Pilots who race by video goggles on grass courses need a five-inch racing quadcopter that arrives assembled and can be mended between heats. They own packs, aerials, radios and action cameras already. Dealers sell it and stock its spares, so few different spares are wanted. It flies outdoors, lands in damp grass and often hits gates.

The maker is a small drone workshop. It can't extract electrically conductive dust, and all tooling together must stay under 2,000 dollars.

| Need | Target or limit |
|---|---|
| Sales | 1,000 a year |
| Price | 300 dollars at the dealer; 170 to make |
| Outline over turning propellers | 330 x 330 mm at most |
| Height on the ground, pack, action camera and aerial off | 75 mm at most |
| Mass without pack and action camera | 420 g at most |
| Thrust | 10 N a rotor on a four-cell pack, 14.8 V |
| Pack | 180 g, 75 x 35 x 35 mm; presses down with up to 14 N |
| Action camera | up to 120 g, 38 mm cube, held by a 10 mm strap |
| Balance with both carried | centre of mass within 10 mm of the rotors' centre |
| Upward view | flight camera 15 to 50 degrees, action camera 40 to 60 |
| Crash | a 1 m fall onto one corner, on grass, breaks nothing in the frame |
| Broken corner | replaced in 20 minutes, without soldering or lifting the boards |
| Standard fits | 127 mm propellers with 5 mm bore; boards on a 30.5 mm M3 square; XT60 plug, 15.6 x 8.2 mm, 50 N to plug in; flight camera 28.5 mm wide; SMA aerial |

## Design

**What the craft must carry**

I allow 377 g for the craft. With a 180 g pack and a 120 g action camera it flies at 677 g, or 6.6 N. Four rotors at 10 N lift 40 N, so a full-throttle pull-out is about 6.0 g. The action camera then weighs 0.12 x 9.81 x 6.0 = 7.1 N, and each arm is bent upward by 10 N at its motor. A crash is worse than either.

**Rotor spacing and the lane between the discs**

The pack is 35 mm wide and hangs out behind the frame, between the rear rotors. Its underside lies less than 4 mm above the blades, so it must keep clear of the discs. Motors 170 mm apart across the craft leave 170 - 127 = 43 mm between the discs. Fore and aft, 162 mm leaves 35 mm. The outline is then 297 x 289 mm. A stretched layout would need a longer frame for no gain here.

A one-piece bottom plate with four arms would save screws, but one broken arm would scrap it. I use separate arms, clamped between a deck and a belly plate. The arm is flat and symmetrical through its thickness, so two of the four lie turned over and the dealer stocks one spare. Its root is forked round a stack screw. With two outer screws out and that stack screw eased, it slides out sideways under the boards. Motor and speed controller come off the old arm with their leads still soldered.

**Sheet for the frame**

Carbon-epoxy laminate is about seven times as stiff as phenolic laminate (50 against 7 GPa) and five times as strong (500 against 100 MPa). But its dust conducts, which this workshop can't handle, and the sheet costs several times as much. Phenolic laminate could be routed here, yet it makes too weak an arm. So I buy arms and plates ready cut in carbon-epoxy, 4 mm for the arms and 2 mm for the plates, and nobody files or drills them here. These figures hold along the fibres; at 45 degrees to them the cloth has only about a third of the stiffness. The arm is drawn at 41 degrees, so the order states that fibres run along each arm, and along the craft in the plates.

The laminate conducts too. A 0.2 mm polyester film therefore lies on the deck under the boards, and the foam tape under each speed controller is as long and as wide as the controller. Taking the controller off tears it, so each spare arm is packed with a fresh piece, a foot and clear wrap, loose, since the arm may lie either way up. The old tape mustn't be used again.

The arm shows the need for it. Its 13 x 4 mm section ends about 68 mm from the motor, where the root widens. At full thrust the stress is 10 x 68 / 34.7 = 20 MPa, which either sheet bears. In phenolic the motor would rise 10 x 68³ / (3 x 7,000 x 69.3) = 2.2 mm. With 37 g of motor and propeller on that spring, the arm would ring near 56 Hz, where the flight controller is steering. In carbon-epoxy the motor rises 0.3 mm and the arm rings near 150 Hz. The rotors' speed in hover, 24,000 x √(6.6 / 40) / 60 = 162 Hz, lies close to that, so motors and propellers are bought balanced, and the shake at the gyro has to be measured in flight. If it upsets the steering, the gyro's filter needs a notch that follows the rotors' speed.

In a fall a phenolic arm would break at about 51 N and 11 mm, after taking up only 0.28 J. The carbon-epoxy arm bears about 255 N and takes up 0.28 x 5² / 7 = 1.0 J; the laden craft gains 6.6 J in 1 m. I come back to this below.

**Drive**

Geared or specially wound motors make no sense at 1,000 craft a year. I buy 2205 outrunners of 2,300 rpm a volt and three-blade polycarbonate propellers. At 4.15 mN m an ampere, 30 A gives 0.125 N m; at 24,000 rpm that is 313 W at the shaft. An ideal 127 mm rotor needs 179 W for 10 N, so the propeller must turn 57% of the shaft power into thrust. That is plausible, but only in bursts: at the rated 20 A the shaft has 209 W. The clockwise motors have left-hand studs and nuts, so that all four nuts tighten in running.

Four motors at 30 A draw 120 A, which the XT60 plug bears for 10 s; its steady limit is 60 A. The flight controller therefore limits the sum by the throttle. There is no fuse.

**Boards in a 21 mm bay**

The power board is clamped on spacers over the deck, and the flight controller floats above it in silicone grommets. The stack screws end 4 mm under the top plate. The video transmitter and receiver are stuck beneath that plate, with slack in their leads so that it can be lifted.

Ten screws take their thread in the deck, four of them under the boards, where no spanner reaches. Loose nuts would fall out during an arm change, so broaching nuts are pressed into it. The firm that cuts the deck does this, since their teeth shave the carbon.

The four speed controllers are alike, but the board's pads are mirrored from corner to corner. The supply and signal pairs therefore cross on the rear right and front left arms. Missing that would reverse the supply and could burn a controller, so the power board's pads are printed plus and minus, and each supply pair is traced with a meter from plug to controller before a pack is first connected.

**Tail wall**

Two posts would hold the top plate, but plug and aerial would each need a bracket. One milled aluminium wall, 28 x 21 x 4.5 mm, does all three jobs. Its two lower screws clamp the plug to the deck through a rubber liner squeezed from 1.5 to 1.15 mm. An SMA socket with 13 mm of thread leaves 13 - 4.5 - 2 = 6.5 mm for the aerial beyond its panel nut.

**Two cameras that tilt**

The flight camera hangs on M2 screws between two 2 mm side plates. A second pair of screws runs in arc slots and gives 10 to 75 degrees. Milled cheeks, 4.5 mm thick, stand inside the side plates, reach about 2 mm ahead of the lens and carry the front of the top plate. Bent sheet would be cheaper, but it couldn't take the edge threads.

The action camera sits above, on a plate between two slotted brackets. These swing about the cheeks' rear posts from 35 to 65 degrees. A rubber pad lifts the camera off the cheeks, and a stop at its rear keeps it forward. At 65 degrees a 38 mm cube still clears the pack by 7 mm.

That settles the pack's place: centred 43 mm behind the rotors' centre. With the dry craft taken as centred, the balance is (0.18 x 43 - 0.12 x 44) / 0.677 = 4 mm to the rear at 35 degrees, and 7 mm at 65.

**Making and mending**

Sheet cut to order and milled profiles need no dies. Liner, feet, battery pad and deck film are die cut; only the camera pad needs a mould, a simple one with a flat parting face.

Assembly starts with the deck and its nuts, then film, arms, belly plate, motors and controllers. The two boards, plug and tail wall follow, then the finished cage, top plate, pad and feet, and last the propellers. Screws that stay get thread lock, except the aerial clip's, which has a lock nut. Those the pilot eases have a dry nylon patch, which doesn't attack the camera's ABS.

**Check against the brief**

- Outline: met, 297 x 289 mm of 330 x 330.
- Height: met, 64 mm of 75 with the mount at its steepest.
- Mass: 377 g by estimate, which leaves 43 g for the changes listed below; to be weighed.
- Thrust of 10 N: to be tested on a stand, in bursts.
- Pack load: met, 23 MPa of 500 in the top plate with 14 N at mid-span. A phenolic plate would sag about 2 mm, enough to press a receiver on a stack screw 0.5 mm below it. This one sags 2 x 7 / 50 = 0.3 mm, and the receiver's edge lies 1.2 mm inward of the screw.
- Action camera: met. Slots of 12 mm take the 10 mm strap. The camera sits ahead of the plate's screws, so the front web beside each slot, 2.3 x 2 mm, bears 4.0 N: 4.0 x 7.3 / 1.53 = 19 MPa of 500.
- Balance: met by calculation, 7 mm of 10 at worst. The dry craft could be (10 - 6.7) x 677 / 377 = 5.9 mm tail-heavy before that failed, and its cage makes it nose-heavy instead.
- Views: met, 10 to 75 degrees for 15 to 50, and 35 to 65 for 40 to 60.
- Crash: **missed** by calculation. The arm takes up only 1.0 J of the 6.6 J, and I don't know how much the grass and the tumble take. A thicker arm alone won't do: what it takes up grows only with its thickness, so 6.6 J would need 4 x 6.6 = 26 mm, and the stack screws have only 4 mm to spare under the top plate. Each corner needs a bumper that crushes below the arm's 255 N; the other 5.6 J take at least 5.6 / 255 = 0.022 m of travel. Its shape, clear of the propeller, has to be worked out. I won't release this frame for sale before the fall is tested with it.
- Broken corner: a broken arm needs no soldering and no lifted boards; the 20 minutes are to be timed, since six of the screws need fresh thread lock. Missed for a dead motor or speed controller, whose leads are soldered. Each arm's supply and signal pairs need keyed plugs, the supply's for 30 A, so that a corner is swapped whole; that means two more spares. Where the plugs sit beside the boards, clear of the propellers, has to be worked out.
- Standard fits: met in size, but **missed** for the 50 N to plug in. I estimate 160 N of clamping, but only about 50 N at the low end of tolerances, and then the leads take part of the plugging force. A stop on the deck must take it instead, and the pull of unplugging too. Its shape has to be worked out: it must reach round the two leads and clear the aerial clip's nut.
- Tooling and price: not costed. One arm for four corners, bought motors and a single mould serve them; four cutting dies add to the tooling, and the carbon arms and plates, the arm plugs and the corner bumpers raise the price. Before release, quotes must be set against the 2,000 dollars for tooling, the 170 to make and the 300 at the dealer.

The power board's temperature at 60 A also has to be measured on the first boards. Wet grass is untested too: the boards stand open in the bay. They and the speed controllers get moisture-proof lacquer, with the sockets masked, and their joints a second coat after soldering.

The model below doesn't have these changes yet:

- Before sale: plug stop, arm plugs, corner bumpers, lacquer, and the plus and minus marks on the power board.

design.py (build123d, millimetres) builds the pieces and their assembly, and ends with product, the parts list, where each made piece names the folder of its shop programs. Its other words: bodies: what moves as one, the first standing still; joins: how the copies of a body hold; joints: a tree, each at 0 in the pose drawn; holds_by: the pair that keeps a setting, or hand, or load; stops: copies that meet at the end of a range; cables: drawn only; order: each copy with the way it comes from, and how far; show: about six seconds of the product at work; yearly: how many are made in a year; spec: the ratings, loads, sizes and flows of such a product; drives: what moves each axis; tools: tool points with their payload; balances: it walks, flies, swims or balances. Part 1 of 2:

FILE: design.py
"""Five-inch FPV racing quadcopter. The nose points to -y, the craft's left to +x."""
import functools
import math

from build123d import *


# ---------------------------------------------------------------- frame
# Outlines are corners (x, y, radius).
MOTOR_X, MOTOR_Y = 85, 81  # 235 between diagonal motors
ARM_ANGLE, ARM_W, ARM_T, PLATE_T = 41, 13, 4, 2
FOOT_H, FOOT_L, FOOT_W, FOOT_WAIST, FOOT_AT = 10, 20, 12, 9, -31
BAY_H, PAD_T = 21, 3
ARM_TOP = FOOT_H + ARM_T
DECK_TOP = ARM_TOP + PLATE_T
ROOF = DECK_TOP + BAY_H
M2_CLEAR, M3_CLEAR = 2.2, 3.2
STACK = 30.5  # the 30.5 mm square of flight controller stacks
CHEEK_T, CAMERA_W, BRACKET_T = 4.5, 28.5, 3.5
CHEEK_IN = CAMERA_W / 2 - CHEEK_T
CHEEK_MID = CAMERA_W / 2 - CHEEK_T / 2
SIDE_OUT = CAMERA_W / 2 + PLATE_T
BRACKET_OUT = SIDE_OUT + BRACKET_T
EAR_BOLT, ROOT_BOLT, STACK_BOLT = (23.5, 36.5), (CHEEK_MID, 36.5), (STACK / 2, STACK / 2)
ROOF_BOLT, TAIL_BOLT, CLIP_BOLT = (CHEEK_MID, -29.5), (11, 57.75), (11, 49.5)
PRESS_NUT_HOLE, PRESS_NUT_D, PRESS_NUT_H, PRESS_NUT_SHANK = 4.2, 6.3, 1.5, 1.5
PRESS_NUT_KNURL = 4.28  # mean diameter of the knurl, whose teeth are 4.7 across
ARM_SIDE, ARM_FRONT, ARM_GAP = 21, 41.5, 0.1
ARM_PAD = [(-18, 6.5, 20), (-7, 12.8, 3), (-0.5, 8, 2.5), (5, 13.2, 2.5), (12, 11.5, 3.5), (18, 0, 20)]  # about the motor, along the arm
ARM_INNER, FORK_LEAD = 10.5, 0.8
ARM_ROOT = [(7.5, ARM_FRONT, 3), (7.5, 30, 6), (ARM_INNER, 22, 6), (ARM_INNER, ARM_GAP, 1)]
MOTOR_BOLTS, MOTOR_CLEAR = (16, 19), 7.5  # the 16 x 19 M3 cross of 22 mm motors
DECK = [(33, -42.5, 6), (20.5, -20, 15), (20.5, 20, 15), (31.5, 41.5, 5), (12.5, 42.5, 4), (16, 62, 3)]
DECK_WINDOWS = [(0, 0, 18, 18), (0, 38, 9, 14)]  # x, y, width, length
FILM_W, FILM_L, FILM_Y, FILM_T, FILM_PLAY = 40, 51, 5.5, 0.2, 0.2  # insulates the deck under the power board; play round the press nuts
BELLY = [(16.5, -40.5, 3), (16.5, -28, 6), (19, -20, 6), (19, 20, 6), (16.5, 28, 6), (16.5, 40.5, 3)]
BELLY_WINDOWS = [(0, 0, 18, 20), (0, -26, 12, 16), (0, 26, 12, 16)]
TOP = [(16, -33.5, 2.5), (16.5, -28, 4), (20, -24, 2), (20, -16, 3), (17.5, -12, 4), (17.5, 14, 4), (19, 18, 3), (19, 24, 3), (17, 27, 4), (17, 58, 3), (13.5, 62, 3)]
TOP_VENT = (-27.5, 13, 4.5)  # y, length, width
PAD = [(10, -21.5, 1), (12, -26, 1), (17, -26, 1), (19.3, -23, 1), (19.3, -15.5, 1.5), (16.3, -12, 2), (16.3, 15, 2), (18, 18, 2), (18, 23.5, 1.5), (16, 26, 2),
       (16, 54.5, 1), (7.8, 54.5, 1), (7.8, 60, 1.5), (2.5, 60, 1), (1, 57.8, 0.8)]
TOP_SLOTS = [(-7, -15, 24.5, 7.5), (7, -15, 24.5, 7.5), (0, 31, 54.5, 7.6), (-8.7, 33, 51.5, 3.6), (8.7, 33, 51.5, 3.6)]  # x, from y, to y, width
SLOT_CORNER = 0.4  # corner radius as a share of the width
TAIL_W, TAIL_T, AERIAL_HOLE, AERIAL_Z = 28, 4.5, 6.5, 16
TAIL_TAP, PLUG_PLAY = 7.5, 0.15
LINER_W, LINER_T, LINER_SET = 13, 1.5, 1.15  # the rubber that clamps the battery plug: width, free and squeezed thickness

# ---------------------------------------------------------------- cage; places and outlines are (y, z)
CAMERA_AT, CAMERA_TILT, CAMERA_RANGE = (-59, 31), 25, (10, 75)
LOCK_R, LOCK_ANGLE = 7.5, 42  # the camera's lock screws, behind and above its pivot
MOUNT_AT, MOUNT_R, MOUNT_ANGLE, MOUNT_RANGE = (-40, 37.5), 25.5, 35, 30
CHIN_BOLT, STANDOFF_D, STANDOFF_EDGE = (-48, 10.5), 5, 0.2
CHEEK = [(-56.5, 48, 1.5), (-57, 56.5, 3), (-62.5, 56, 5), (-78.5, 44.5, 10), (-82.3, 31, 25), (-79, 19, 20), (-69.5, 8.3, 5), (-44.2, 5.6, 4.5), (-44.2, DECK_TOP, 1.6),
         (-32, DECK_TOP, 0.5), (-32, 23, 2), (-25.5, 27.5, 2), (-25.5, ROOF, 0.5), (-35.5, ROOF, 1.6), (-36.5, 41.3, 2.5), (-43.8, 41.3, 3), (-43.3, 22, 6),
         (-52, 15, 6), (-67, 14.5, 5), (-75, 22, 10), (-77.8, 31, 20), (-74.8, 42, 8), (-65, 48.5, 5)]
CHEEK_TAP = 7.5
SIDE = [(-62, 57.5, 3.5), (-73.5, 48, 3), (-70, 26, 40), (-69, 9.5, 2), (-44.2, 6, 3.5), (-44.2, 14, 3), (-49.5, 18, 4), (-46, 37, 2), (-38, 29.5, 6), (-26, 24.5, 1.5),
        (-27, 33, 2), (-35, 36, 1.2), (-36.5, 41.5, 2.5), (-43.5, 41.3, 2), (-57.8, 51.3, 1.2), (-57.2, 55.5, 1.5)]
SIDE_HOLES = [(-61, 19.5, 3), (-30.5, 29, 2.5)]  # y, z, diameter
SIDE_SLOTS = [((-66.5, 33.5), (-66, 36.5), 2.2), ((-60.5, 24.3), (-58, 23.7), 2.2)]
# The bracket lies about its pivot, with -x toward the lock screw.
BRACKET_SEAT, BRACKET_LEG, BRACKET_SLOT, BRACKET_EDGE = 2, 6.4, 3.3, 0.3
BRACKET = [(3.6, 3.6, 3.5), (-3.4, 3.6, 1), (-4.9, BRACKET_SEAT, 1.1), (-20.7, BRACKET_SEAT, 1.1), (-22.2, 3.6, 1), (-MOUNT_R, 3.6, 0), (-MOUNT_R, -4.4, 0), (3.6, -4.4, 3.5)]
# The mount's plate and pad lie about the same pivot, as (x across, y along); the seat runs between the cheeks.
MOUNT_FROM, MOUNT_TO, MOUNT_LIP, MOUNT_BOLTS, MOUNT_WINDOW, M2_SINK = -20.2, -5.6, 0.8, (-16.8, -9), (10, 4), 4.5
MOUNT_MID = (MOUNT_FROM + MOUNT_TO) / 2
SEAT_W, SEAT_L, SEAT_T, STOP_T, STOP_H = 18.5, 26, 2, 3, 3.5
STRAP_SLOT, STRAP_X, STRAP_WEB = (2.6, 12), 12, 2.3  # for a 10 mm strap

# ---------------------------------------------------------------- bought motor 2205, 12 slots, 14 poles; heights from its mounting face
BELL_D, BASE_D, BASE_H, BASE_GAP, LEG_W = 27.4, 26, 4.2, 2.6, 6.5
RIM_R = 12.2
TUBE_D, TUBE_H, SHOULDER_D, STEP_D = 10, 12.5, 11.4, 7
BEARING = (3, 8, 4)  # 693ZZ: bore, outside, width
BEARING_Z, BEARING_SEAT = (0.3, TUBE_H - BEARING[2]), BEARING[1] - 0.008  # seats to M7
STATOR_D, STATOR_H, STATOR_Z, SLOTS, YOKE_D, TOOTH_W, SHOE_T, SLOT_MOUTH = 22, 5, 6, 12, 12.4, 1.7, 0.7, 1.3
COIL_T, COIL_R = 0.8, (6.6, 10)
POLES, AIR_GAP, MAGNET_H, MAGNET_ARC, GLUE = 14, 0.3, 6, 22, 0.03
COMB_H, COMB_PLAY = 1.2, 0.2  # teeth between the magnets: height, degrees of play a side
RING_BORE, RING_Z, RING_TOP, RING_EDGE, SPIGOT_H, PRESS = 25.4, 4.7, 12.3, 0.2, 1, 0.05
CAP_BORE, CAP_FLOOR, CAP_RIM, CAP_TOP, CAP_TOP_R, CAP_EDGE_R = 23.2, 14.4, 13.3, 16.6, 10.6, 13.2
SPOKES, SPOKE_W, VENT_R, CAP_VENT_R = 6, 2.2, 8.2, 11.5
SEAT_Z, SEAT_D, MOTOR_H = 17.2, 12, 31.7
STUD_D, STUD_PITCH, THREAD_Z, CENTRE_D = 5, 0.8, 22, 1.4  # M5 propeller seat
COLLAR_D, COLLAR_Z, ABUTMENT_D, SHAFT_END, HUB_PRESS = 6.5, 13.2, 4.2, -2, 0.025
WASHER_D, WASHER_T, CLIP_GROOVE, CLIP_T = 4.5, 0.5, 2.3, 0.6  # DIN 6799 groove
CLIP_Z = BEARING_Z[0] - WASHER_T - CLIP_T

# ---------------------------------------------------------------- bought propeller 5 x 4.5, three blades
HUB_D, HUB_H, HUB_BORE, HUB_DRAFT, BLADES = 13.3, 7.5, 5.05, 0.8, 3
CORE_D, CORE_R, CORE_DEEP, CORES = 1.8, 4.5, 5, 6
BLADE_TAIL, CAMBER = 0.3, 0.04  # thickness of the trailing edge
AEROFOIL = [(0, 0), (0.2, 0.42), (0.45, 0.82), (0.7, 1), (0.88, 0.82), (1, 0.36)]  # share of the chord from the trailing edge, and of the thickness above that edge's
BLADE = [  # radius, leading edge y and z, trailing edge y and z, thickness
    (4.5, 3.8, 5.8, -2.6, 1.7, 2.2), (8.5, 6.0, 6.0, -4.8, 0.8, 2.0), (13, 7.5, 6.2, -6.9, -0.1, 1.8), (18, 8.2, 6.4, -8.1, -0.7, 1.7), (25, 8.4, 6.6, -8.2, -0.5, 1.55),
    (35, 7.8, 6.7, -7.0, 0.8, 1.35), (45, 6.6, 6.6, -5.5, 2.2, 1.15), (53, 4.8, 6.1, -4.6, 3.1, 0.9), (58, 2.7, 5.4, -4.3, 3.5, 0.7), (61.5, 0, 4.7, -4.3, 3.7, 0.55),
    (63.3, -2.5, 4.1, -4.7, 3.8, 0.45)]
NUT_AF, NUT_FLANGE, NUT_H = 8, 11.6, 6.8
ROTORS = [  # name, side in x, side in y, sense seen from above (1: anticlockwise), angle of a blade
    ("rear right", -1, 1, -1, 87), ("front right", -1, -1, 1, 20), ("rear left", 1, 1, 1, 91), ("front left", 1, -1, -1, 28)]

# ---------------------------------------------------------------- electrics
BOARD, BOARD_R, BOARD_T, TAB_W, TAB_L = 37, 3.25, 1.6, 20, 11.5
NUT3_H, LOCK_NUT_H, SPACER_D, SPACER_H = 2.4, 4, 7, 0.5
GROMMET_HOLE, GROMMET_D, GROMMET_FREE, GROMMET_SET = 4, 6, 2.4, 2  # hole in the board; each flange: diameter, free and squeezed height
POWER_Z = DECK_TOP + PRESS_NUT_H + SPACER_H
POWER_TOP = POWER_Z + BOARD_T
CONTROL_Z = POWER_TOP + NUT3_H + GROMMET_SET
ESC_L, ESC_W, ESC_AT, ESC_PAD, TAPE_T, FET_H, SINK_T = 27, 12.6, -55.5, 3, 1, 1.2, 1
ESC_H = 2 * FET_H + BOARD_T
ESC_CHIP, ESC_CHIPS = (1, 0.6, 1), 7  # a row of capacitors along each edge
ESC_SUPPLY_Y, ESC_INPUT_Y = 4.4, 1  # its plus and signal pads; minus and signal ground lie opposite
WRAP_L, WRAP_T = 19, 0.2
CAMERA_H, CAMERA_FRONT, CAMERA_BACK, LENS_D, LENS_REACH = 25, 3, 8.5, 15.5, 19
LENS_THREAD, LENS_PITCH, LENS_SEAT, LENS_FLUTES = 12, 0.5, 9, 20  # M12 lens mount
CAMERA_TAP, INSERT_D, M2_SCREW_L = 4.8, 3, 6
XT60_W, XT60_H, XT60_L, XT60_PINS, XT60_PROUD, SHEATH_L = 15.6, 8.2, 16, 7.2, 1.5, 7  # XT60 plug
LEAD_D = 4.5  # 12 AWG silicone wire
XT60_Y = TAIL_BOLT[1] - TAIL_T / 2 - XT60_PROUD
VTX, VTX_Y = (20, 25, 3.5), -6
RECEIVER, RECEIVER_AT = (18, 11, 3.5), (-3.5, 12.5)
SMA_D, SMA_PITCH, SMA_L, SMA_AF, SMA_HEX_T, SMA_BARREL = 6.35, 0.706, 13, 8, 2, (4, 5)  # SMA bulkhead socket, 1/4-36, of the long kind that leaves room for the aerial's coupling nut
SLEEVE, SLEEVE_ANGLE, SLEEVE_GRIP = (1.5, 3, 55), 112, 5  # round the receiver's aerial: bore, outside, length; its heading; from its mouth to the clip
P_CLIP_W, P_CLIP_T, P_CLIP_REACH, P_CLIP_PINCH = 6, 0.8, 5.6, 0.1
CAPACITOR, CAPACITOR_AT, CAPACITOR_PITCH, CAPACITOR_WIRE, CAPACITOR_LEG = (8, 12), (-14.2, 23.8), 3.5, 0.6, 3.4
BUZZER, BUZZER_AT = (9, 5.5), (0, -29.5)
MENU_PLUG, MENU_AT = (5.5, 5, 3.2), (13.5, 33, 22.5)
# Pads and sockets (x, y); those of the speed controllers repeat at each corner
ESC_PLUS, ESC_MINUS, BATTERY_PAD = (14.8, 8.4), (14.8, 2.2), (5.5, 24.2)
ESC_LAND, BATTERY_LAND = (5.2, 4), (7, 10.4)
ESC_SIGNAL, ESC_RETURN = (10.2, 16.5), (10.2, 14.3)
LINK_X, CAMERA_X, RECEIVER_X, BUZZER_X, SPARE_Y, USB_Y = -3.6, 5, -3.5, 4.5, 5, 0
VTX_PADS = [(16.3, -3), (16.3, -5.4), (16.3, -7.8)]  # 12 V, ground, video
UP = (Align.CENTER, Align.CENTER, Align.MIN)
DOWN = (Align.CENTER, Align.CENTER, Align.MAX)


def polar(r, angle, about=(0, 0)):
    return about[0] + r * math.cos(math.radians(angle)), about[1] + r * math.sin(math.radians(angle))


def along_arm(s, t):
    """The place s along the rear left arm from its motor, and t across it."""
    return polar(t, ARM_ANGLE + 90, polar(s, ARM_ANGLE, (MOTOR_X, MOTOR_Y)))


def pair(p):
    return [(-p[0], p[1]), (p[0], p[1])]


def four(p):
    return [(sx * p[0], sy * p[1]) for _, sx, sy, *_ in ROTORS]


def both_sides(half):
    return half + [(-x, y, r) for x, y, r in reversed(half)]


def outline(corners):
    """A face through corners (x, y, radius)."""
    if sum(a[0] * b[1] - a[1] * b[0] for a, b in zip(corners, corners[1:] + corners[:1])) < 0:
        corners = corners[::-1]
    with BuildSketch() as face:
        Polygon(*[c[:2] for c in corners], align=None)
        for x, y, r in corners:
            if r:
                fillet(face.vertices().sort_by_distance((x, y, 0))[0], r)
    return face.sketch


def turned(profile):
    """The half section (radius, height) of a round piece."""
    with BuildSketch(Plane.XZ) as section:
        Polygon(*profile, align=None)
    return section.sketch


def arc_slot(centre, r, start, end, width):
    with BuildSketch() as slot:
        with BuildLine(mode=Mode.PRIVATE) as path:
            CenterArc(centre, r, start, end - start)
        SlotArc(path.line.edge(), width)
    return slot.sketch


MOUNT_LOCK = polar(MOUNT_R, 180 - MOUNT_ANGLE, MOUNT_AT)
CAMERA_LOCK = polar(LOCK_R, LOCK_ANGLE, CAMERA_AT)
PRESS_NUTS = four(EAR_BOLT) + pair(ROOT_BOLT) + four(STACK_BOLT)
MOUNT_SCREWS = [p for y in MOUNT_BOLTS for p in pair((BRACKET_OUT - BRACKET_T / 2, y))]
BASE_BOLTS = [polar(MOTOR_BOLTS[k % 2] / 2, 45 + 90 * k) for k in range(4)]


# ================================================================ frame
def make_arm():
    """One arm serves all four corners: two of them lie turned over.
    With its two outer screws out and the stack screw eased, it slides out sideways; the boards stay in place."""
    cos, sin = polar(1, ARM_ANGLE)
    inner = along_arm((ARM_FRONT - MOTOR_Y - ARM_W / 2 * cos) / sin, ARM_W / 2)
    outer = along_arm((ARM_SIDE - MOTOR_X - ARM_W / 2 * sin) / cos, -ARM_W / 2)
    pad = [(*along_arm(s, -t), r) for s, t, r in ARM_PAD] + [(*along_arm(s, t), r) for s, t, r in ARM_PAD[-2::-1]]
    with BuildPart() as arm:
        with BuildSketch() as plan:
            add(outline([(ARM_SIDE, ARM_GAP, 1), (*outer, 18), *pad, (*inner, 10), *ARM_ROOT]))
            with Locations((ARM_INNER, STACK_BOLT[1])):
                SlotCenterToCenter(2 * (STACK_BOLT[0] - ARM_INNER), M3_CLEAR, mode=Mode.SUBTRACT)  # fork round the stack screw
            fillet(plan.vertices().sort_by_distance((ARM_INNER, STACK_BOLT[1], 0))[:2], FORK_LEAD)
            with Locations(EAR_BOLT, ROOT_BOLT):
                Circle(M3_CLEAR / 2, mode=Mode.SUBTRACT)
            with Locations((MOTOR_X, MOTOR_Y)):
                Circle(MOTOR_CLEAR / 2, mode=Mode.SUBTRACT)  # room for the shaft's clip
                with PolarLocations(sum(MOTOR_BOLTS) / 4, 4, ARM_ANGLE + 45):
                    SlotCenterToCenter((MOTOR_BOLTS[1] - MOTOR_BOLTS[0]) / 2, M3_CLEAR, mode=Mode.SUBTRACT)
        extrude(amount=ARM_T / 2, both=True)
    return arm.part


def make_deck():
    with BuildPart() as deck:
        with BuildSketch():
            add(outline(both_sides(DECK)))
            for x, y, w, length in DECK_WINDOWS:
                with Locations((x, y)):
                    RectangleRounded(w, length, 3, mode=Mode.SUBTRACT)
            with Locations(*pair((ROOT_BOLT[0], -ROOT_BOLT[1])), *pair(TAIL_BOLT), *pair(CLIP_BOLT)):
                Circle(M3_CLEAR / 2, mode=Mode.SUBTRACT)
            with Locations(*PRESS_NUTS):
                Circle(PRESS_NUT_HOLE / 2, mode=Mode.SUBTRACT)
        extrude(amount=PLATE_T)
    return deck.part


def make_deck_film():
    """Keeps the power board's solder joints off the carbon."""
    with BuildPart() as film:
        with BuildSketch():
            with Locations((0, FILM_Y)):
                RectangleRounded(FILM_W, FILM_L, 3)
            with Locations(*four(STACK_BOLT)):
                Circle(PRESS_NUT_D / 2 + FILM_PLAY, mode=Mode.SUBTRACT)
        extrude(amount=FILM_T)
    return film.part


def make_belly_plate():
    """The lower skin of the sandwich that clamps the arms' roots."""
    with BuildPart() as belly:
        with BuildSketch():
            add(outline(both_sides(BELLY)))
            for x, y, w, length in BELLY_WINDOWS:
                with Locations((x, y)):
                    RectangleRounded(w, length, 3, mode=Mode.SUBTRACT)
            with Locations(*four(STACK_BOLT), *four(ROOT_BOLT)):
                Circle(M3_CLEAR / 2, mode=Mode.SUBTRACT)
        extrude(amount=PLATE_T)
    return belly.part


def top_slots():
    with BuildSketch() as slots:
        for x, start, end, w in TOP_SLOTS:
            with Locations((x, (start + end) / 2)):
                RectangleRounded(w, end - start, SLOT_CORNER * w)
    return slots.sketch


def make_top_plate():
    with BuildPart() as top:
        with BuildSketch():
            add(outline(both_sides(TOP)))
            add(top_slots(), mode=Mode.SUBTRACT)
            with Locations((0, TOP_VENT[0])):
                SlotOverall(*TOP_VENT[1:], mode=Mode.SUBTRACT)
            with Locations(*pair(ROOF_BOLT), *pair(TAIL_BOLT)):
                Circle(M3_CLEAR / 2, mode=Mode.SUBTRACT)
        extrude(amount=PLATE_T)
    return top.part


def make_battery_pad():
    with BuildPart() as pad:
        with BuildSketch():
            add(outline(both_sides(PAD)))
            add(top_slots(), mode=Mode.SUBTRACT)
        extrude(amount=PAD_T)
    return pad.part


FOOT = [(FOOT_L / 2, -FOOT_W / 2, 2), (FOOT_L / 2, FOOT_W / 2, 2), (FOOT_L / 4, FOOT_W / 2, 3), (0, FOOT_WAIST / 2, 6), (-FOOT_L / 4, FOOT_W / 2, 3)]


def make_foot():
    with BuildPart() as foot:
        extrude(outline(FOOT + [(-x, -y, r) for x, y, r in FOOT]), amount=FOOT_H)
    return foot.part


def make_tail_wall():
    """Stands across the tail: x across, y up, z through its thickness."""
    notch, roof = XT60_W / 2 + PLUG_PLAY, XT60_H + LINER_SET  # takes an XT60 plug, which the wall's two screws clamp to the deck
    half = [(notch, roof, 1.1), (notch, 0, 0.4), (TAIL_W / 2, 0, 0.4), (TAIL_W / 2, BAY_H, 0.4)]
    with BuildPart() as wall:
        with BuildSketch():
            add(outline(both_sides(half)))
            with Locations((0, AERIAL_Z)):
                Circle(AERIAL_HOLE / 2, mode=Mode.SUBTRACT)  # takes an SMA bulkhead socket
        extrude(amount=TAIL_T / 2, both=True)
        for y, turn in ((0, 90), (BAY_H, -90)):
            with Locations(*[Location((x, y, 0), (turn, 0, 0)) for x, _ in pair(TAIL_BOLT)]):
                Hole(1.5, TAIL_TAP)  # M3
    return wall.part


LINER = both_sides([(LINER_W / 2, -TAIL_T / 2, 0.5), (LINER_W / 2, TAIL_T / 2, 0.5)])


def make_plug_liner():
    with BuildPart() as liner:
        extrude(outline(LINER), amount=LINER_T)
    return liner.part


# ================================================================ cage
def make_cheek():
    with BuildPart() as cheek:
        with BuildSketch():
            add(outline(CHEEK))
            with Locations(CHIN_BOLT):
                Circle(M3_CLEAR / 2, mode=Mode.SUBTRACT)
            with Locations(MOUNT_AT, MOUNT_LOCK):
                Circle(1.5, mode=Mode.SUBTRACT)  # M3
        extrude(amount=CHEEK_T / 2, both=True)
        with Locations(Location((-ROOT_BOLT[1], DECK_TOP, 0), (90, 0, 0)), Location((ROOF_BOLT[1], ROOF, 0), (-90, 0, 0))):
            Hole(1.5, CHEEK_TAP)  # M3, for the deck and the top plate
    return cheek.part


def make_side_plate():
    with BuildPart() as side:
        with BuildSketch():
            add(outline(SIDE))
            with Locations(CHIN_BOLT, MOUNT_AT, MOUNT_LOCK):
                Circle(M3_CLEAR / 2, mode=Mode.SUBTRACT)
            with Locations(CAMERA_AT):
                Circle(M2_CLEAR / 2, mode=Mode.SUBTRACT)
            ends = [LOCK_ANGLE + CAMERA_TILT - tilt for tilt in reversed(CAMERA_RANGE)]
            add(arc_slot(CAMERA_AT, LOCK_R, *ends, M2_CLEAR), mode=Mode.SUBTRACT)
            for y, z, d in SIDE_HOLES:
                with Locations((y, z)):
                    Circle(d / 2, mode=Mode.SUBTRACT)
            for a, b, w in SIDE_SLOTS:
                SlotCenterPoint(((a[0] + b[0]) / 2, (a[1] + b[1]) / 2), b, w, mode=Mode.SUBTRACT)
        extrude(amount=PLATE_T / 2, both=True)
    return side.part


def make_mount_bracket():
    with BuildPart() as bracket:
        with BuildSketch() as plan:
            add(outline(BRACKET))
            add(arc_slot((0, 0), MOUNT_R, 179, 180 + MOUNT_RANGE, BRACKET_LEG))
            inside = [v for v in plan.vertices() if abs(v.Y - BRACKET[-1][1]) < 0.01 and v.X < -MOUNT_R / 2]
            fillet(inside, 2)
            add(arc_slot((0, 0), MOUNT_R, 180, 180 + MOUNT_RANGE, BRACKET_SLOT), mode=Mode.SUBTRACT)
            Circle(M3_CLEAR / 2, mode=Mode.SUBTRACT)
        extrude(amount=BRACKET_T / 2, both=True)
        chamfer([edge for face in bracket.faces().filter_by(Axis.Z) for edge in face.edges() if edge.geom_type != GeomType.CIRCLE or edge.radius != M3_CLEAR / 2], BRACKET_EDGE)
        with Locations(*[Location((x, BRACKET_SEAT, 0), (-90, 0, 0)) for x in MOUNT_BOLTS]):
            Hole(1, 2 * BRACKET_LEG)  # M2 through
    return bracket.part


def make_mount_plate():
    """Carries the action camera. Its strap runs under the plate from slot to slot and round the camera's sides, clear of the lens."""
    seat, end, wide = SEAT_W / 2, BRACKET_OUT + MOUNT_LIP, STRAP_SLOT[1] / 2 + STRAP_WEB
    half = [(seat, -SEAT_L, 1.5), (seat, MOUNT_MID - wide, 1.1), (CAMERA_W / 2, MOUNT_MID - wide, 2), (SIDE_OUT, MOUNT_FROM, 2), (end, MOUNT_FROM, 1.5),
            (end, MOUNT_TO, 1.5), (SIDE_OUT, MOUNT_TO, 2), (CAMERA_W / 2, MOUNT_MID + wide, 2), (seat, MOUNT_MID + wide, 1.1), (seat, 0, 1.5)]
    with BuildPart() as plate:
        with BuildSketch():
            add(outline(both_sides(half)))
            with Locations((0, MOUNT_MID)):
                SlotOverall(*MOUNT_WINDOW, mode=Mode.SUBTRACT)
            with Locations(*pair((STRAP_X, MOUNT_MID))):
                RectangleRounded(*STRAP_SLOT, 1.1, mode=Mode.SUBTRACT)
        extrude(amount=PLATE_T)
        with Locations(*[(*p, PLATE_T) for p in MOUNT_SCREWS]):
            CounterSinkHole(M2_CLEAR / 2, M2_SINK / 2, counter_sink_angle=90)
    return plate.part


def make_mount_pad():
    """Lifts the camera clear of the cheeks and the strap. The stop at its rear keeps the camera ahead of the pivot, off top plate and battery"""
    with BuildPart() as pad:
        with BuildSketch():
            with Locations((0, -SEAT_L / 2)):
                RectangleRounded(SEAT_W, SEAT_L, 1.5)
            with Locations((0, MOUNT_MID)):
                SlotOverall(*MOUNT_WINDOW, mode=Mode.SUBTRACT)
        extrude(amount=SEAT_T)
        with BuildSketch(Plane.XY.offset(SEAT_T)):
            with Locations((0, -STOP_T / 2)):
                SlotOverall(SEAT_W, STOP_T)
        extrude(amount=STOP_H)
        fillet(pad.edges().group_by(Axis.Z)[-1], 0.6)
    return pad.part


def make_cross_standoff():
    with BuildPart() as standoff:
        Cylinder(STANDOFF_D / 2, 2 * CHEEK_IN, align=UP)
        chamfer(standoff.edges().filter_by(GeomType.CIRCLE), STANDOFF_EDGE)
        Hole(1.5)  # M3 through
    return standoff.part


# ================================================================ motor
BASE_PROFILE = [(BASE_D / 2, 0), (BELL_D / 2, BASE_GAP + 0.4), (BELL_D / 2, BASE_H - 0.5), (BELL_D / 2 - 0.5, BASE_H), (SHOULDER_D / 2, BASE_H), (SHOULDER_D / 2, STATOR_Z),
                (TUBE_D / 2 - GLUE, STATOR_Z), (TUBE_D / 2 - GLUE, TUBE_H - 0.3), (TUBE_D / 2 - GLUE - 0.3, TUBE_H)]
BASE_BORE = [(BEARING_SEAT / 2 + 0.2, TUBE_H), (BEARING_SEAT / 2, TUBE_H - 0.2), (BEARING_SEAT / 2, BEARING_Z[1]), (STEP_D / 2, BEARING_Z[1]), (STEP_D / 2, BEARING_Z[0] + BEARING[2]),
             (BEARING_SEAT / 2, BEARING_Z[0] + BEARING[2]), (BEARING_SEAT / 2, 0.3), (BEARING_SEAT / 2 + 0.3, 0)]


def base_notch():
    """The gap between two legs, toward -x, where the leads leave."""
    tip = -LEG_W / math.sqrt(2)
    return outline([(tip, 0, 4), (tip - BELL_D / 2, BELL_D / 2, 0), (tip - BELL_D / 2, -BELL_D / 2, 0)])


def vent(notch, r):
    """The part of a notch that goes right through, inside a rim of radius r."""
    with BuildSketch() as window:
        add(notch)
        Circle(r, mode=Mode.INTERSECT)
        fillet([v for v in window.vertices() if abs(math.hypot(v.X, v.Y) - r) < 0.01 and abs(v.Y) > 0.01], 1.1)
    return window.sketch


def make_motor_base():
    notch = base_notch()
    window = vent(notch, RIM_R)
    with BuildPart() as base:
        revolve(turned(BASE_PROFILE + BASE_BORE), Axis.Z)
        for shape, depth in ((notch, BASE_GAP), (window, BASE_H)):
            with BuildSketch():
                with PolarLocations(0, 4):
                    add(shape)
            extrude(amount=depth, mode=Mode.SUBTRACT)
        with Locations(*BASE_BOLTS):
            Hole(1.5)  # M3
    return base.part


CAP_PROFILE = [(SEAT_D / 2, SEAT_Z), (SEAT_D / 2, CAP_TOP), (CAP_TOP_R, CAP_TOP), (CAP_EDGE_R, CAP_RIM), (BELL_D / 2 - 0.2, CAP_RIM), (BELL_D / 2, CAP_RIM - 0.2), (BELL_D / 2, RING_TOP),
               ((RING_BORE + PRESS) / 2, RING_TOP), ((RING_BORE + PRESS) / 2, RING_TOP - SPIGOT_H + 0.2), ((RING_BORE + PRESS) / 2 - 0.2, RING_TOP - SPIGOT_H)]
CAP_INSIDE = [(CAP_BORE / 2, RING_TOP - SPIGOT_H), (CAP_BORE / 2, CAP_RIM), (CAP_BORE / 2 - CAP_FLOOR + CAP_RIM, CAP_FLOOR), (STUD_D / 2 + 0.3, CAP_FLOOR), (STUD_D / 2, CAP_FLOOR + 0.3), (STUD_D / 2, SEAT_Z)]


def cap_notch():
    """The gap between two spokes, toward +x."""
    half = math.radians(180 / SPOKES)
    side = lambda x: (x - SPOKE_W / 2 / math.sin(half)) * math.tan(half)
    far = BELL_D / 2 + 3
    return outline([(VENT_R, -side(VENT_R), 1.1), (far, -side(far), 0), (far, side(far), 0), (VENT_R, side(VENT_R), 1.1)])


def make_bell_cap():
    notch = cap_notch()
    window = vent(notch, CAP_VENT_R)
    inner, outer, top = CAP_BORE / 2 + 0.1, RING_BORE / 2 - 0.3, RING_TOP - SPIGOT_H
    with BuildPart() as tooth:  # spaces two magnets
        revolve(turned([(inner, top - COMB_H), (outer, top - COMB_H), (outer, top), (inner, top)]), Axis.Z, 360 / POLES - MAGNET_ARC - 2 * COMB_PLAY)
    with BuildPart() as cap:
        revolve(turned(CAP_PROFILE + CAP_INSIDE), Axis.Z)
        for shape, floor in ((notch, CAP_RIM), (window, RING_TOP)):
            with BuildSketch(Plane.XY.offset(floor)):
                with PolarLocations(0, SPOKES):
                    add(shape)
            extrude(amount=SEAT_Z - floor, mode=Mode.SUBTRACT)
        with PolarLocations(0, POLES, MAGNET_ARC + COMB_PLAY):
            add(tooth.part)
    return cap.part


def make_flux_ring():
    with BuildPart() as ring:
        with BuildSketch(Plane.XY.offset(RING_Z)):
            Circle(BELL_D / 2)
            Circle(RING_BORE / 2, mode=Mode.SUBTRACT)
        extrude(amount=RING_TOP - RING_Z)
        chamfer(ring.edges().group_by(Axis.Z)[-1], RING_EDGE)
    return ring.part


JOURNAL_R, HUB_SEAT_R = BEARING[0] / 2, (STUD_D + HUB_PRESS) / 2  # the journal is a light push fit in its bearings
SHAFT_LOW = [(JOURNAL_R - 0.2, SHAFT_END), (JOURNAL_R, SHAFT_END + 0.2), (JOURNAL_R, CLIP_Z - 0.05), (CLIP_GROOVE / 2, CLIP_Z - 0.05), (CLIP_GROOVE / 2, CLIP_Z + CLIP_T),
             (JOURNAL_R, CLIP_Z + CLIP_T), (JOURNAL_R, TUBE_H), (ABUTMENT_D / 2, TUBE_H), (ABUTMENT_D / 2, COLLAR_Z), (COLLAR_D / 2, COLLAR_Z)]
SHAFT_HIGH = [(COLLAR_D / 2, CAP_FLOOR), (HUB_SEAT_R, CAP_FLOOR), (HUB_SEAT_R, SEAT_Z - 0.3), (STUD_D / 2, SEAT_Z), (STUD_D / 2, MOTOR_H - 0.6), (STUD_D / 2 - 0.6, MOTOR_H)]


def make_shaft():
    """Its M5 stud is right-handed for anticlockwise rotors and left-handed for clockwise ones."""
    with BuildPart() as shaft:
        revolve(turned([(0, SHAFT_END), *SHAFT_LOW, *SHAFT_HIGH, (CENTRE_D / 2, MOTOR_H), (0, MOTOR_H - CENTRE_D)]), Axis.Z)
    return shaft.part


def make_stator():
    with BuildPart() as stator:
        with BuildSketch(Plane.XY.offset(STATOR_Z)):
            Circle(STATOR_D / 2)
            Circle(STATOR_D / 2 - SHOE_T, mode=Mode.SUBTRACT)
            with PolarLocations(STATOR_D / 2, SLOTS, 180 / SLOTS):
                Rectangle(4 * SHOE_T, SLOT_MOUTH, mode=Mode.SUBTRACT)
            with PolarLocations((STATOR_D + YOKE_D) / 4 - SHOE_T / 2, SLOTS):
                Rectangle((STATOR_D - YOKE_D) / 2, TOOTH_W)
            Circle(YOKE_D / 2)
            Circle(TUBE_D / 2, mode=Mode.SUBTRACT)
        extrude(amount=STATOR_H)
    return stator.part


def make_winding():
    """Twelve coils, tied together by their crossovers on top of the yoke."""
    with BuildPart() as coil:
        with BuildSketch(Plane.YZ.offset(COIL_R[0])):
            with Locations((0, STATOR_Z + STATOR_H / 2)):
                RectangleRounded(TOOTH_W + 2 * COIL_T, STATOR_H + 3 * COIL_T, 1.3 * COIL_T)
                Rectangle(TOOTH_W, STATOR_H, mode=Mode.SUBTRACT)
        extrude(amount=COIL_R[1] - COIL_R[0])
    with BuildPart() as winding:
        with PolarLocations(0, SLOTS):
            add(coil.part)
        with BuildSketch(Plane.XY.offset(STATOR_Z + STATOR_H)):
            Circle(COIL_R[0] + 0.3)
            Circle(COIL_R[0] - COIL_T, mode=Mode.SUBTRACT)
        extrude(amount=COIL_T)
    return winding.part


def make_magnet():
    inner, outer, top = STATOR_D / 2 + AIR_GAP, RING_BORE / 2 - GLUE, RING_TOP - SPIGOT_H
    with BuildPart() as magnet:
        revolve(turned([(inner, top - MAGNET_H), (outer, top - MAGNET_H), (outer, top), (inner, top)]), Axis.Z, MAGNET_ARC)
    return magnet.part


def sleeve(bore, outside, height):
    with BuildPart() as ring:
        Cylinder(outside / 2, height, align=UP)
        Hole(bore / 2)
    return ring.part


def make_bearing_inner():
    return sleeve(BEARING[0], ABUTMENT_D + 0.2, BEARING[2])


def make_bearing_outer():
    """The outer ring, with its balls and shields in one"""
    shield, lip, outside, width = ABUTMENT_D / 2 + 0.15, STEP_D / 2 - 0.1, BEARING[1] / 2, BEARING[2]
    with BuildPart() as ring:
        revolve(turned([(shield, 0.3), (lip, 0.3), (lip, 0), (outside, 0), (outside, width), (lip, width), (lip, width - 0.3), (shield, width - 0.3)]), Axis.Z)
    return ring.part


def make_thrust_washer():
    return sleeve(BEARING[0] + 0.05, WASHER_D, WASHER_T)


def make_e_clip():
    with BuildPart() as clip:
        with BuildSketch():
            Circle(3)
            Circle(CLIP_GROOVE / 2, mode=Mode.SUBTRACT)
            Polygon((0, -0.97), (3.2, -1.3), (3.2, 1.3), (0, 0.97), align=None, mode=Mode.SUBTRACT)
        extrude(amount=CLIP_T)
    return clip.part


# ================================================================ propeller
def thickness(row, share):
    return BLADE_TAIL + (row[5] - BLADE_TAIL) * share


def edge_radii(row):
    """How far the round leading and trailing edges reach past the ends of the middle line."""
    return 0.45 * thickness(row, AEROFOIL[-1][1]), 0.45 * BLADE_TAIL


def camber_line(row, sense, fractions):
    """Points of a blade section's middle line, from the trailing edge (0) to the leading edge (1)."""
    r, lead_y, lead_z, trail_y, trail_z, _ = row
    nose, tail = edge_radii(row)
    lead_y, trail_y = lead_y - nose, trail_y + tail
    chord = lead_y - trail_y
    return [Vector(r, sense * (trail_y + f * chord), trail_z + f * (lead_z - trail_z) + 4 * CAMBER * chord * f * (1 - f)) for f in fractions]


def blade_section(row, sense):
    """An aerofoil: round nose, thickest at 30% of the chord, thin trailing edge."""
    fractions = [f for f, _ in AEROFOIL]
    slope = (row[2] - row[4]) / (row[1] - row[3])
    half = [Vector(0, 0, thickness(row, share) / 2 * math.hypot(1, slope + 4 * CAMBER * (1 - 2 * f))) for f, share in AEROFOIL]
    line = camber_line(row, sense, fractions)
    back, face = [p + h for p, h in zip(line, half)], [p - h for p, h in zip(line, half)]
    nose, tail = (Vector(0, sense * r, 0) for r in edge_radii(row))
    return Face(Wire([Edge.make_spline(back, parameters=fractions), Edge.make_three_point_arc(back[-1], line[-1] + nose, face[-1]),
                      Edge.make_spline(face, parameters=fractions), Edge.make_three_point_arc(face[0], line[0] - tail, back[0])]))


@functools.cache
def propeller(sense):
    lean = math.tan(math.radians(HUB_DRAFT)) * HUB_H
    sections = [blade_section(row, sense) for row in BLADE]
    with BuildPart() as blade:
        loft(sections)
    with BuildPart() as prop:
        revolve(turned([(HUB_BORE / 2, 0), (HUB_D / 2, 0), (HUB_D / 2 - lean, HUB_H), (HUB_BORE / 2, HUB_H)]), Axis.Z)
        with PolarLocations(0, BLADES):
            add(blade.part)
        with PolarLocations(CORE_R, CORES, 180 / CORES):
            Cone(CORE_D / 2, CORE_D / 2 - lean, CORE_DEEP, align=UP, mode=Mode.SUBTRACT)
    return prop.part


def make_propeller_ccw():
    return propeller(1)


def make_propeller_cw():
    return propeller(-1)


def make_propeller_nut():
    with BuildPart() as nut:
        with BuildSketch():
            RegularPolygon(NUT_AF / 2, 6, major_radius=False)
        extrude(amount=NUT_H)
        revolve(turned([(0, 0), (5, 0), (5, 4), (NUT_AF / 2 - 0.2, 4.9), (NUT_AF / 2 - 0.2, NUT_H - 0.7), (NUT_AF / 2 - 0.9, NUT_H), (0, NUT_H)]), Axis.Z, mode=Mode.INTERSECT)
        revolve(turned([(0, 0), (NUT_FLANGE / 2, 0), (NUT_FLANGE / 2, 0.9), (NUT_AF / 2 - 0.2, 1.8), (0, 1.8)]), Axis.Z)
        Hole(STUD_D / 2)
    return nut.part


# ================================================================ boards and bought units
def board(corners, hole):
    with BuildPart() as pcb:
        with BuildSketch():
            add(outline(corners))
            with Locations(*four(STACK_BOLT)):
                Circle(hole / 2, mode=Mode.SUBTRACT)
        extrude(amount=BOARD_T)
    return pcb.part


def make_flight_controller():
    return board(both_sides([(BOARD / 2, -BOARD / 2, BOARD_R), (BOARD / 2, BOARD / 2, BOARD_R)]), GROMMET_HOLE)


def make_power_board():
    edge, rear = BOARD / 2, BOARD / 2 + TAB_L
    return board([(-edge, -edge, BOARD_R), (edge, -edge, BOARD_R), (edge, edge, BOARD_R), (TAB_W / 2, edge, 1), (TAB_W / 2, rear, 1), (-edge, rear, BOARD_R)], M3_CLEAR)


def make_esc():
    """Phase pads toward +x, supply and signal pads toward -x, six transistors on top, six smaller chips beneath."""
    with BuildPart() as esc:
        with Locations((0, 0, FET_H)):
            Box(ESC_L, ESC_W, BOARD_T, align=UP)
        with Locations((0, 0, FET_H + BOARD_T)):
            with GridLocations(6.8, 6, 3, 2):
                Box(6, 5.2, FET_H, align=UP)
            with GridLocations(1.6 * ESC_CHIP[0], ESC_W - ESC_CHIP[1], ESC_CHIPS, 2):
                Box(*ESC_CHIP, align=UP)
        with GridLocations(6, 5.6, 3, 2):
            Box(4, 4, FET_H, align=UP)
    return esc.part


def make_esc_heat_sink():
    with BuildPart() as sink:
        with BuildSketch():
            RectangleRounded(ESC_L - 2 * ESC_PAD, ESC_W, 1)
        extrude(amount=SINK_T)
    return sink.part


def make_tape():
    with BuildPart() as tape:
        Box(ESC_L, ESC_W, TAPE_T, align=UP)  # insulates the whole controller from the arm
    return tape.part


def make_esc_wrap():
    """Clear film round the arm and its speed controller."""
    high = ARM_T + TAPE_T + ESC_H + SINK_T
    with BuildPart() as wrap:
        with BuildSketch(Plane.YZ):
            with Locations((0, high / 2 - ARM_T)):
                RectangleRounded(ARM_W + 2 * WRAP_T, high + 2 * WRAP_T, WRAP_T)
                Rectangle(ARM_W, high, mode=Mode.SUBTRACT)
        extrude(amount=WRAP_L / 2, both=True)
    return wrap.part


CAMERA_BOLTS = [(0, 0), polar(LOCK_R, LOCK_ANGLE + CAMERA_TILT)]


def make_camera_case():
    """About its pivot, looking along -y."""
    h = CAMERA_H / 2
    with BuildPart() as case:
        with BuildSketch(Plane.YZ):
            add(outline([(-CAMERA_FRONT, -h, 0.8), (5, -h, 1), (CAMERA_BACK, 4 - h, 1), (CAMERA_BACK, h - 4, 1), (5, h, 1), (-CAMERA_FRONT, h, 0.8)]))
        extrude(amount=h, both=True)
        chamfer(case.faces().filter_by(Axis.X).edges(), 0.5)
        with BuildSketch(Plane.YZ):
            SlotCenterPoint([v / 2 for v in CAMERA_BOLTS[1]], CAMERA_BOLTS[1], 4.6)
        extrude(amount=CAMERA_W / 2, both=True)  # side bosses
        with BuildSketch(Plane.XZ.offset(CAMERA_FRONT)):
            Circle(LENS_D / 2)
            Circle(LENS_THREAD / 2, mode=Mode.SUBTRACT)
        extrude(amount=LENS_SEAT - CAMERA_FRONT)
        with BuildSketch(Plane.XZ.offset(CAMERA_FRONT)):
            with GridLocations(CAMERA_H - 5, CAMERA_H - 5, 2, 2):
                Circle(0.9)
        extrude(amount=-1, mode=Mode.SUBTRACT)  # case screws
        with Locations((0, CAMERA_BACK, 0)):
            Box(8, 3, 4)  # socket
        for side in (1, -1):
            with Locations(*[Location((side * CAMERA_W / 2, y, z), (0, side * 90, 0)) for y, z in CAMERA_BOLTS]):
                Hole(INSERT_D / 2, CAMERA_TAP)
    return case.part


def make_camera_insert():
    """Brass, M2, moulded into the case"""
    return sleeve(2, INSERT_D, CAMERA_TAP)


def make_camera_lens():
    """Thread, lock ring and head, along z from the camera's pivot."""
    r, barrel, ring = LENS_D / 2, LENS_THREAD / 2, LENS_SEAT
    with BuildPart() as lens:
        revolve(turned([(0, CAMERA_FRONT), (barrel, CAMERA_FRONT), (barrel, ring), (r + 0.3, ring), (r + 0.3, ring + 2.5), (barrel, ring + 2.5), (barrel, ring + 4), (r, ring + 4.5),
                        (r, LENS_REACH - 0.8), (r - 0.8, LENS_REACH), (5.2, LENS_REACH), (4.4, LENS_REACH - 1.2), (0, LENS_REACH - 1.2)]), Axis.Z)
        with BuildSketch(Plane.XY.offset(ring)):
            with PolarLocations(r + 0.5, LENS_FLUTES):
                Circle(0.6)
        extrude(amount=2.5, mode=Mode.SUBTRACT)  # the lock ring's grip
    return lens.part


def make_camera_glass():
    with BuildPart() as glass:
        with BuildSketch(Plane.XZ):
            with BuildLine():
                Polyline((0, 1), (0, 0), (4.2, 0), (4.2, 0.2))
                TangentArc((0, 1), (4.2, 0.2), tangent=(1, 0))
            make_face()
        revolve(axis=Axis.Z)
    return glass.part


def make_battery_plug():
    """XT60, mouth toward +y."""
    w, h = XT60_W / 2, XT60_H / 2
    with BuildPart() as plug:
        extrude(Plane.XZ * outline([(w, -h, 0.5), (w, h, 1.2), (2.5 - w, h, 1), (-w, h - 2.5, 1), (-w, 2.5 - h, 1), (2.5 - w, -h, 1)]), amount=-XT60_L)
        with BuildSketch(Plane.XZ.offset(-XT60_L)):
            SlotOverall(XT60_W - 2, XT60_H - 2)
            with GridLocations(XT60_PINS, 1, 2, 1):
                Circle(1.75, mode=Mode.SUBTRACT)
        extrude(amount=XT60_L / 2, mode=Mode.SUBTRACT)
    return plug.part


def make_plug_sheath():
    with BuildPart() as sheath:
        with BuildSketch(Plane.XZ):
            SlotOverall(XT60_W - 1, XT60_H - 0.4)
        extrude(amount=SHEATH_L)
        fillet(sheath.faces().sort_by(Axis.Y)[0].edges(), 1.2)
        with BuildSketch(Plane.XZ.offset(SHEATH_L)):
            with GridLocations(XT60_PINS, 1, 2, 1):
                Circle(LEAD_D / 2 + 0.1)
        extrude(amount=1 - SHEATH_L, mode=Mode.SUBTRACT)
    return sheath.part


def sleeved_board(size):
    with BuildPart() as unit:
        Box(*size, align=UP)
        fillet(unit.edges().filter_by(Axis.Y), 1)
    return unit.part


def make_video_transmitter():
    return sleeved_board(VTX)


def make_receiver():
    return sleeved_board(RECEIVER)


def make_capacitor():
    """Lies on z = 0 along +y; its legs are cranked down to their pads."""
    r, wire = CAPACITOR[0] / 2, CAPACITOR_WIRE / 2
    with BuildPart() as leg:
        with BuildLine(Plane.YZ) as path:
            FilletPolyline((0, r), (-1.2, r), (-1.2, wire), (-CAPACITOR_LEG, wire), radius=0.6)
        with BuildSketch(Plane.XZ):
            with Locations((0, r)):
                Circle(wire)
        sweep(path=path.line)
    with BuildPart() as can:
        with Locations(Location((0, 0, r), (-90, 0, 0))):
            Cylinder(r, CAPACITOR[1], align=UP)
        fillet(can.edges().filter_by(GeomType.CIRCLE), 0.6)
        with GridLocations(CAPACITOR_PITCH, 1, 2, 1):
            add(leg.part)
    return can.part


def make_menu_plug():
    """Takes the key pad that sets the camera up."""
    with BuildPart() as plug:
        Box(*MENU_PLUG)
        with Locations((0, MENU_PLUG[1] / 2, 0)):
            Box(MENU_PLUG[0] - 1.2, MENU_PLUG[1], MENU_PLUG[2] - 1.2, mode=Mode.SUBTRACT)
        with Locations((0, 0.4 - MENU_PLUG[1] / 2, 0)):
            Box(MENU_PLUG[0] + 1.2, 0.8, MENU_PLUG[2])
    return plug.part

def make_aerial_socket():
    """The end of the transmitter's pigtail. Its flange bears on z = 0."""
    with BuildPart() as socket:
        Cylinder(SMA_D / 2, SMA_L, align=UP)
        chamfer(socket.edges().sort_by(Axis.Z)[-1], 0.4)
        with BuildSketch():
            RegularPolygon(SMA_AF / 2, 6, major_radius=False)
        extrude(amount=-SMA_HEX_T)
        with Locations((0, 0, -SMA_HEX_T)):
            Cylinder(SMA_BARREL[0] / 2, SMA_BARREL[1], align=DOWN)
        with Locations((0, 0, SMA_L)):
            CounterBoreHole(0.5, 2.3, 1.9, 5)
    return socket.part


def hexagon_nut(across_flats, bore, height):
    with BuildPart() as nut:
        with BuildSketch():
            RegularPolygon(across_flats / 2, 6, major_radius=False)
            Circle(bore / 2, mode=Mode.SUBTRACT)
        extrude(amount=height)
    return nut.part


def make_aerial_nut():
    return hexagon_nut(SMA_AF, SMA_D, SMA_HEX_T)


def make_aerial_sleeve():
    """A stiff tube that holds the receiver's aerial straight, beside the tail and under the propeller."""
    return sleeve(*SLEEVE)


def make_aerial_clip():
    """About its screw; the loop lies toward +y, along x."""
    r = SLEEVE[1] / 2 + P_CLIP_T
    with BuildPart() as clip:
        with BuildSketch():
            Circle(P_CLIP_W / 2)
            Rectangle(P_CLIP_W, P_CLIP_REACH, align=(Align.CENTER, Align.MIN))
            Circle(M3_CLEAR / 2, mode=Mode.SUBTRACT)
        extrude(amount=2 * P_CLIP_T)
        with Locations(Location((0, P_CLIP_REACH, r), (0, 90, 0))):
            Cylinder(r, P_CLIP_W)
            Cylinder((SLEEVE[1] - P_CLIP_PINCH) / 2, P_CLIP_W, mode=Mode.SUBTRACT)
    return clip.part


def make_buzzer():
    with BuildPart() as buzzer:
        Cylinder(BUZZER[0] / 2, BUZZER[1], align=UP)
        with Locations((0, 0, BUZZER[1])):
            Hole(1, 1.5)
    return buzzer.part


# ================================================================ fasteners
def button_screw(length):
    """ISO 7380 M3."""
    d, rim, high, key = 3, 2.85, 1.65, 2
    with BuildPart() as screw:
        with BuildSketch(Plane.XZ):
            with BuildLine():
                Polyline((0.4 * d, high), (0, high), (0, -length), (0.38 * d, -length), (d / 2, 0.12 * d - length), (d / 2, 0), (rim, 0), (rim, 0.25))
                RadiusArc((rim, 0.25), (0.4 * d, high), -d)
            make_face()
        revolve(axis=Axis.Z)
        with BuildSketch(Plane.XY.offset(high)):
            RegularPolygon(key / 2, 6, major_radius=False)
        extrude(amount=-0.65 * high, mode=Mode.SUBTRACT)
    return screw.part


def make_pan_screw():
    """ISO 7045 M2."""
    with BuildPart() as screw:
        revolve(turned([(0, -M2_SCREW_L), (0.76, -M2_SCREW_L), (1, 0.24 - M2_SCREW_L), (1, 0), (2, 0), (2, 0.7), (1.2, 1.6), (0, 1.6)]), Axis.Z)
        with Locations((0, 0, 1.6)):
            with PolarLocations(0, 2, 0, 180):
                Box(2, 0.45, 1, align=DOWN, mode=Mode.SUBTRACT)
    return screw.part


def make_sunk_screw():
    """ISO 10642 M2."""
    with BuildPart() as screw:
        revolve(turned([(0, -M2_SCREW_L), (0.8, -M2_SCREW_L), (1, 0.2 - M2_SCREW_L), (1, -1.24), (2.24, 0), (0, 0)]), Axis.Z)
        with BuildSketch():
            RegularPolygon(0.65, 6, major_radius=False)
        extrude(amount=-0.8, mode=Mode.SUBTRACT)
    return screw.part


def make_press_nut():
    """A broaching nut: its knurl cuts its own keyways in the laminate, and its screw draws it onto its shoulder."""
    knurl, body = PRESS_NUT_KNURL / 2, PRESS_NUT_D / 2
    with BuildPart() as nut:
        revolve(turned([(1.5, -PRESS_NUT_SHANK), (knurl - 0.2, -PRESS_NUT_SHANK), (knurl, 0.3 - PRESS_NUT_SHANK), (knurl, 0), (body, 0), (body, PRESS_NUT_H), (1.5, PRESS_NUT_H)]), Axis.Z)
    return nut.part


def make_clamp_nut():
    """Clamps the power board hard on its spacer."""
    return hexagon_nut(5.5, 3, NUT3_H)


def make_stack_nut():
    """ISO 10511 M3. On the stack it is run down until 1.4 of the screw stands out, which squeezes the grommet by 0.8; 0.3 to 1.3 will do."""
    with BuildPart() as nut:
        add(make_clamp_nut())
        revolve(turned([(1.5, NUT3_H), (2.6, NUT3_H), (2.2, LOCK_NUT_H), (1.5, LOCK_NUT_H)]), Axis.Z)
    return nut.part


def make_stack_spacer():
    return sleeve(M3_CLEAR, SPACER_D, SPACER_H)


def make_damping_grommet():
    """Its neck lines the board's hole, so that the gyro's board touches only silicone. The four pass a fifth of the blades' 1200 Hz; the gyro's filter takes the rest."""
    neck, flange, low, high = GROMMET_HOLE / 2, GROMMET_D / 2, -GROMMET_FREE, BOARD_T + GROMMET_FREE
    with BuildPart() as grommet:
        revolve(turned([(1.5, low), (flange, low), (flange, 0), (neck, 0), (neck, BOARD_T), (flange, BOARD_T), (flange, high), (1.5, high)]), Axis.Z)
        chamfer(grommet.edges().filter_by(GeomType.CIRCLE).group_by(SortBy.RADIUS)[-1].filter_by(lambda edge: edge.center().Z < -1 or edge.center().Z > BOARD_T + 1), 0.5)
    return grommet.part


# ================================================================ places
def heading(sx, sy):
    return math.degrees(math.atan2(sy * math.sin(math.radians(ARM_ANGLE)), sx * math.cos(math.radians(ARM_ANGLE))))


def across(x, at=(0, 0), turn=0):
    """For what is drawn in (y, z) and stands across the craft at x."""
    return Pos(x, *at) * Plane.YZ.location * Rot(0, 0, turn)


def from_side(x, at):
    """A screw on each side, heads outward."""
    return [Location((side * x, *at), (0, side * 90, 0)) for side in (-1, 1)]


def from_below(points, z):
    return [Location((x, y, z), (180, 0, 0)) for x, y in points]


def on_stack(z):
    return [Pos(x, y, z) for x, y in four(STACK_BOLT)]


ARMS = [Location((0, 0, ARM_TOP - ARM_T / 2), (180 * (sy < 0), 180 * (sx < 0), 0)) for _, sx, sy, *_ in ROTORS]
STATIONS = [Location((sx * MOTOR_X, sy * MOTOR_Y, ARM_TOP), (0, 0, heading(sx, sy))) for _, sx, sy, *_ in ROTORS]
SPINDLES = [Location((sx * MOTOR_X, sy * MOTOR_Y, ARM_TOP), (0, 0, angle)) for _, sx, sy, _, angle in ROTORS]
CAMERA = Location((0, *CAMERA_AT), (-CAMERA_TILT, 0, 0))
MOUNT = Location((0, *MOUNT_AT), (-MOUNT_ANGLE, 0, 0))
BELLY_Z = FOOT_H - PLATE_T
MOUNT_TOP = BRACKET_SEAT + PLATE_T
SMA = Location((0, TAIL_BOLT[1] - TAIL_T / 2, DECK_TOP + AERIAL_Z), (-90, 0, 0))
CLIP_AT = pair(CLIP_BOLT)[0]
SLEEVE_WAY = (*polar(1, SLEEVE_ANGLE), 0)


def along_sleeve(s):
    """The place s from the mouth of the aerial's sleeve."""
    return *polar(s - SLEEVE_GRIP, SLEEVE_ANGLE, polar(P_CLIP_REACH, SLEEVE_ANGLE + 90, CLIP_AT)), DECK_TOP + P_CLIP_T + SLEEVE[1] / 2


if __name__ == "__main__":
    arm, foot, cheek, side_plate, bracket = make_arm(), make_foot(), make_cheek(), make_side_plate(), make_mount_bracket()
    base, stator, winding, cap, ring, magnet, shaft = make_motor_base(), make_stator(), make_winding(), make_bell_cap(), make_flux_ring(), make_magnet(), make_shaft()
    inner, outer, washer, clip, prop_nut = make_bearing_inner(), make_bearing_outer(), make_thrust_washer(), make_e_clip(), make_propeller_nut()
    esc, sink, tape, wrap = make_esc(), make_esc_heat_sink(), make_tape(), make_esc_wrap()
    press_nut, clamp_nut, stack_nut, spacer, damper, m2 = make_press_nut(), make_clamp_nut(), make_stack_nut(), make_stack_spacer(), make_damping_grommet(), make_pan_screw()
    sunk, insert = make_sunk_screw(), make_camera_insert()
    m3 = {length: button_screw(length) for length in (8, 10, 12, 14, 25)}
    seat, nut_seat = Pos(0, 0, SEAT_Z), Pos(0, 0, SEAT_Z + HUB_H)
    assembly = Compound(children=[
        Pos(0, 0, ARM_TOP) * make_deck(),  # Deck-1
        Pos(0, 0, BELLY_Z) * make_belly_plate(),  # Belly plate-1
        *[place * arm for place in ARMS],  # Arm
        *[place * Pos(FOOT_AT, 0, -ARM_TOP) * foot for place in STATIONS],  # Foot
        *[Pos(x, y, DECK_TOP) * press_nut for x, y in PRESS_NUTS],  # Press nut
        Pos(0, 0, DECK_TOP) * make_deck_film(),  # Deck film-1
        *[place * m3[8] for place in from_below(four(EAR_BOLT), FOOT_H)],  # Arm screw
        *[place * m3[10] for place in from_below(pair(ROOT_BOLT), BELLY_Z)],  # Root screw
        *[place * m3[14] for place in from_below(pair((ROOT_BOLT[0], -ROOT_BOLT[1])), BELLY_Z)],  # Cage screw
        *[place * m3[25] for place in from_below(four(STACK_BOLT), BELLY_Z)],  # Stack screw
        *[place * spacer for place in on_stack(POWER_Z - SPACER_H)],  # Stack spacer
        Pos(0, 0, POWER_Z) * make_power_board(),  # Power board-1
        *[place * clamp_nut for place in on_stack(POWER_TOP)],  # Clamp nut
        *[place * damper for place in on_stack(CONTROL_Z)],  # Damping grommet
        Pos(0, 0, CONTROL_Z) * make_flight_controller(),  # Flight controller-1
        *[place * stack_nut for place in on_stack(CONTROL_Z + BOARD_T + GROMMET_SET)],  # Stack nut
        Location((0, TAIL_BOLT[1], DECK_TOP), (90, 0, 0)) * make_tail_wall(),  # Tail wall-1
        *[place * m3[8] for place in from_below(pair(TAIL_BOLT), ARM_TOP)],  # Tail screw
        Pos(0, XT60_Y, DECK_TOP + XT60_H / 2) * make_battery_plug(),  # Battery plug-1
        Pos(0, XT60_Y, DECK_TOP + XT60_H / 2) * make_plug_sheath(),  # Plug sheath-1
        Pos(0, TAIL_BOLT[1], DECK_TOP + XT60_H + LINER_SET - LINER_T) * make_plug_liner(),  # Plug liner-1
        SMA * make_aerial_socket(),  # Aerial socket-1
        SMA * Pos(0, 0, TAIL_T) * make_aerial_nut(),  # Aerial nut-1
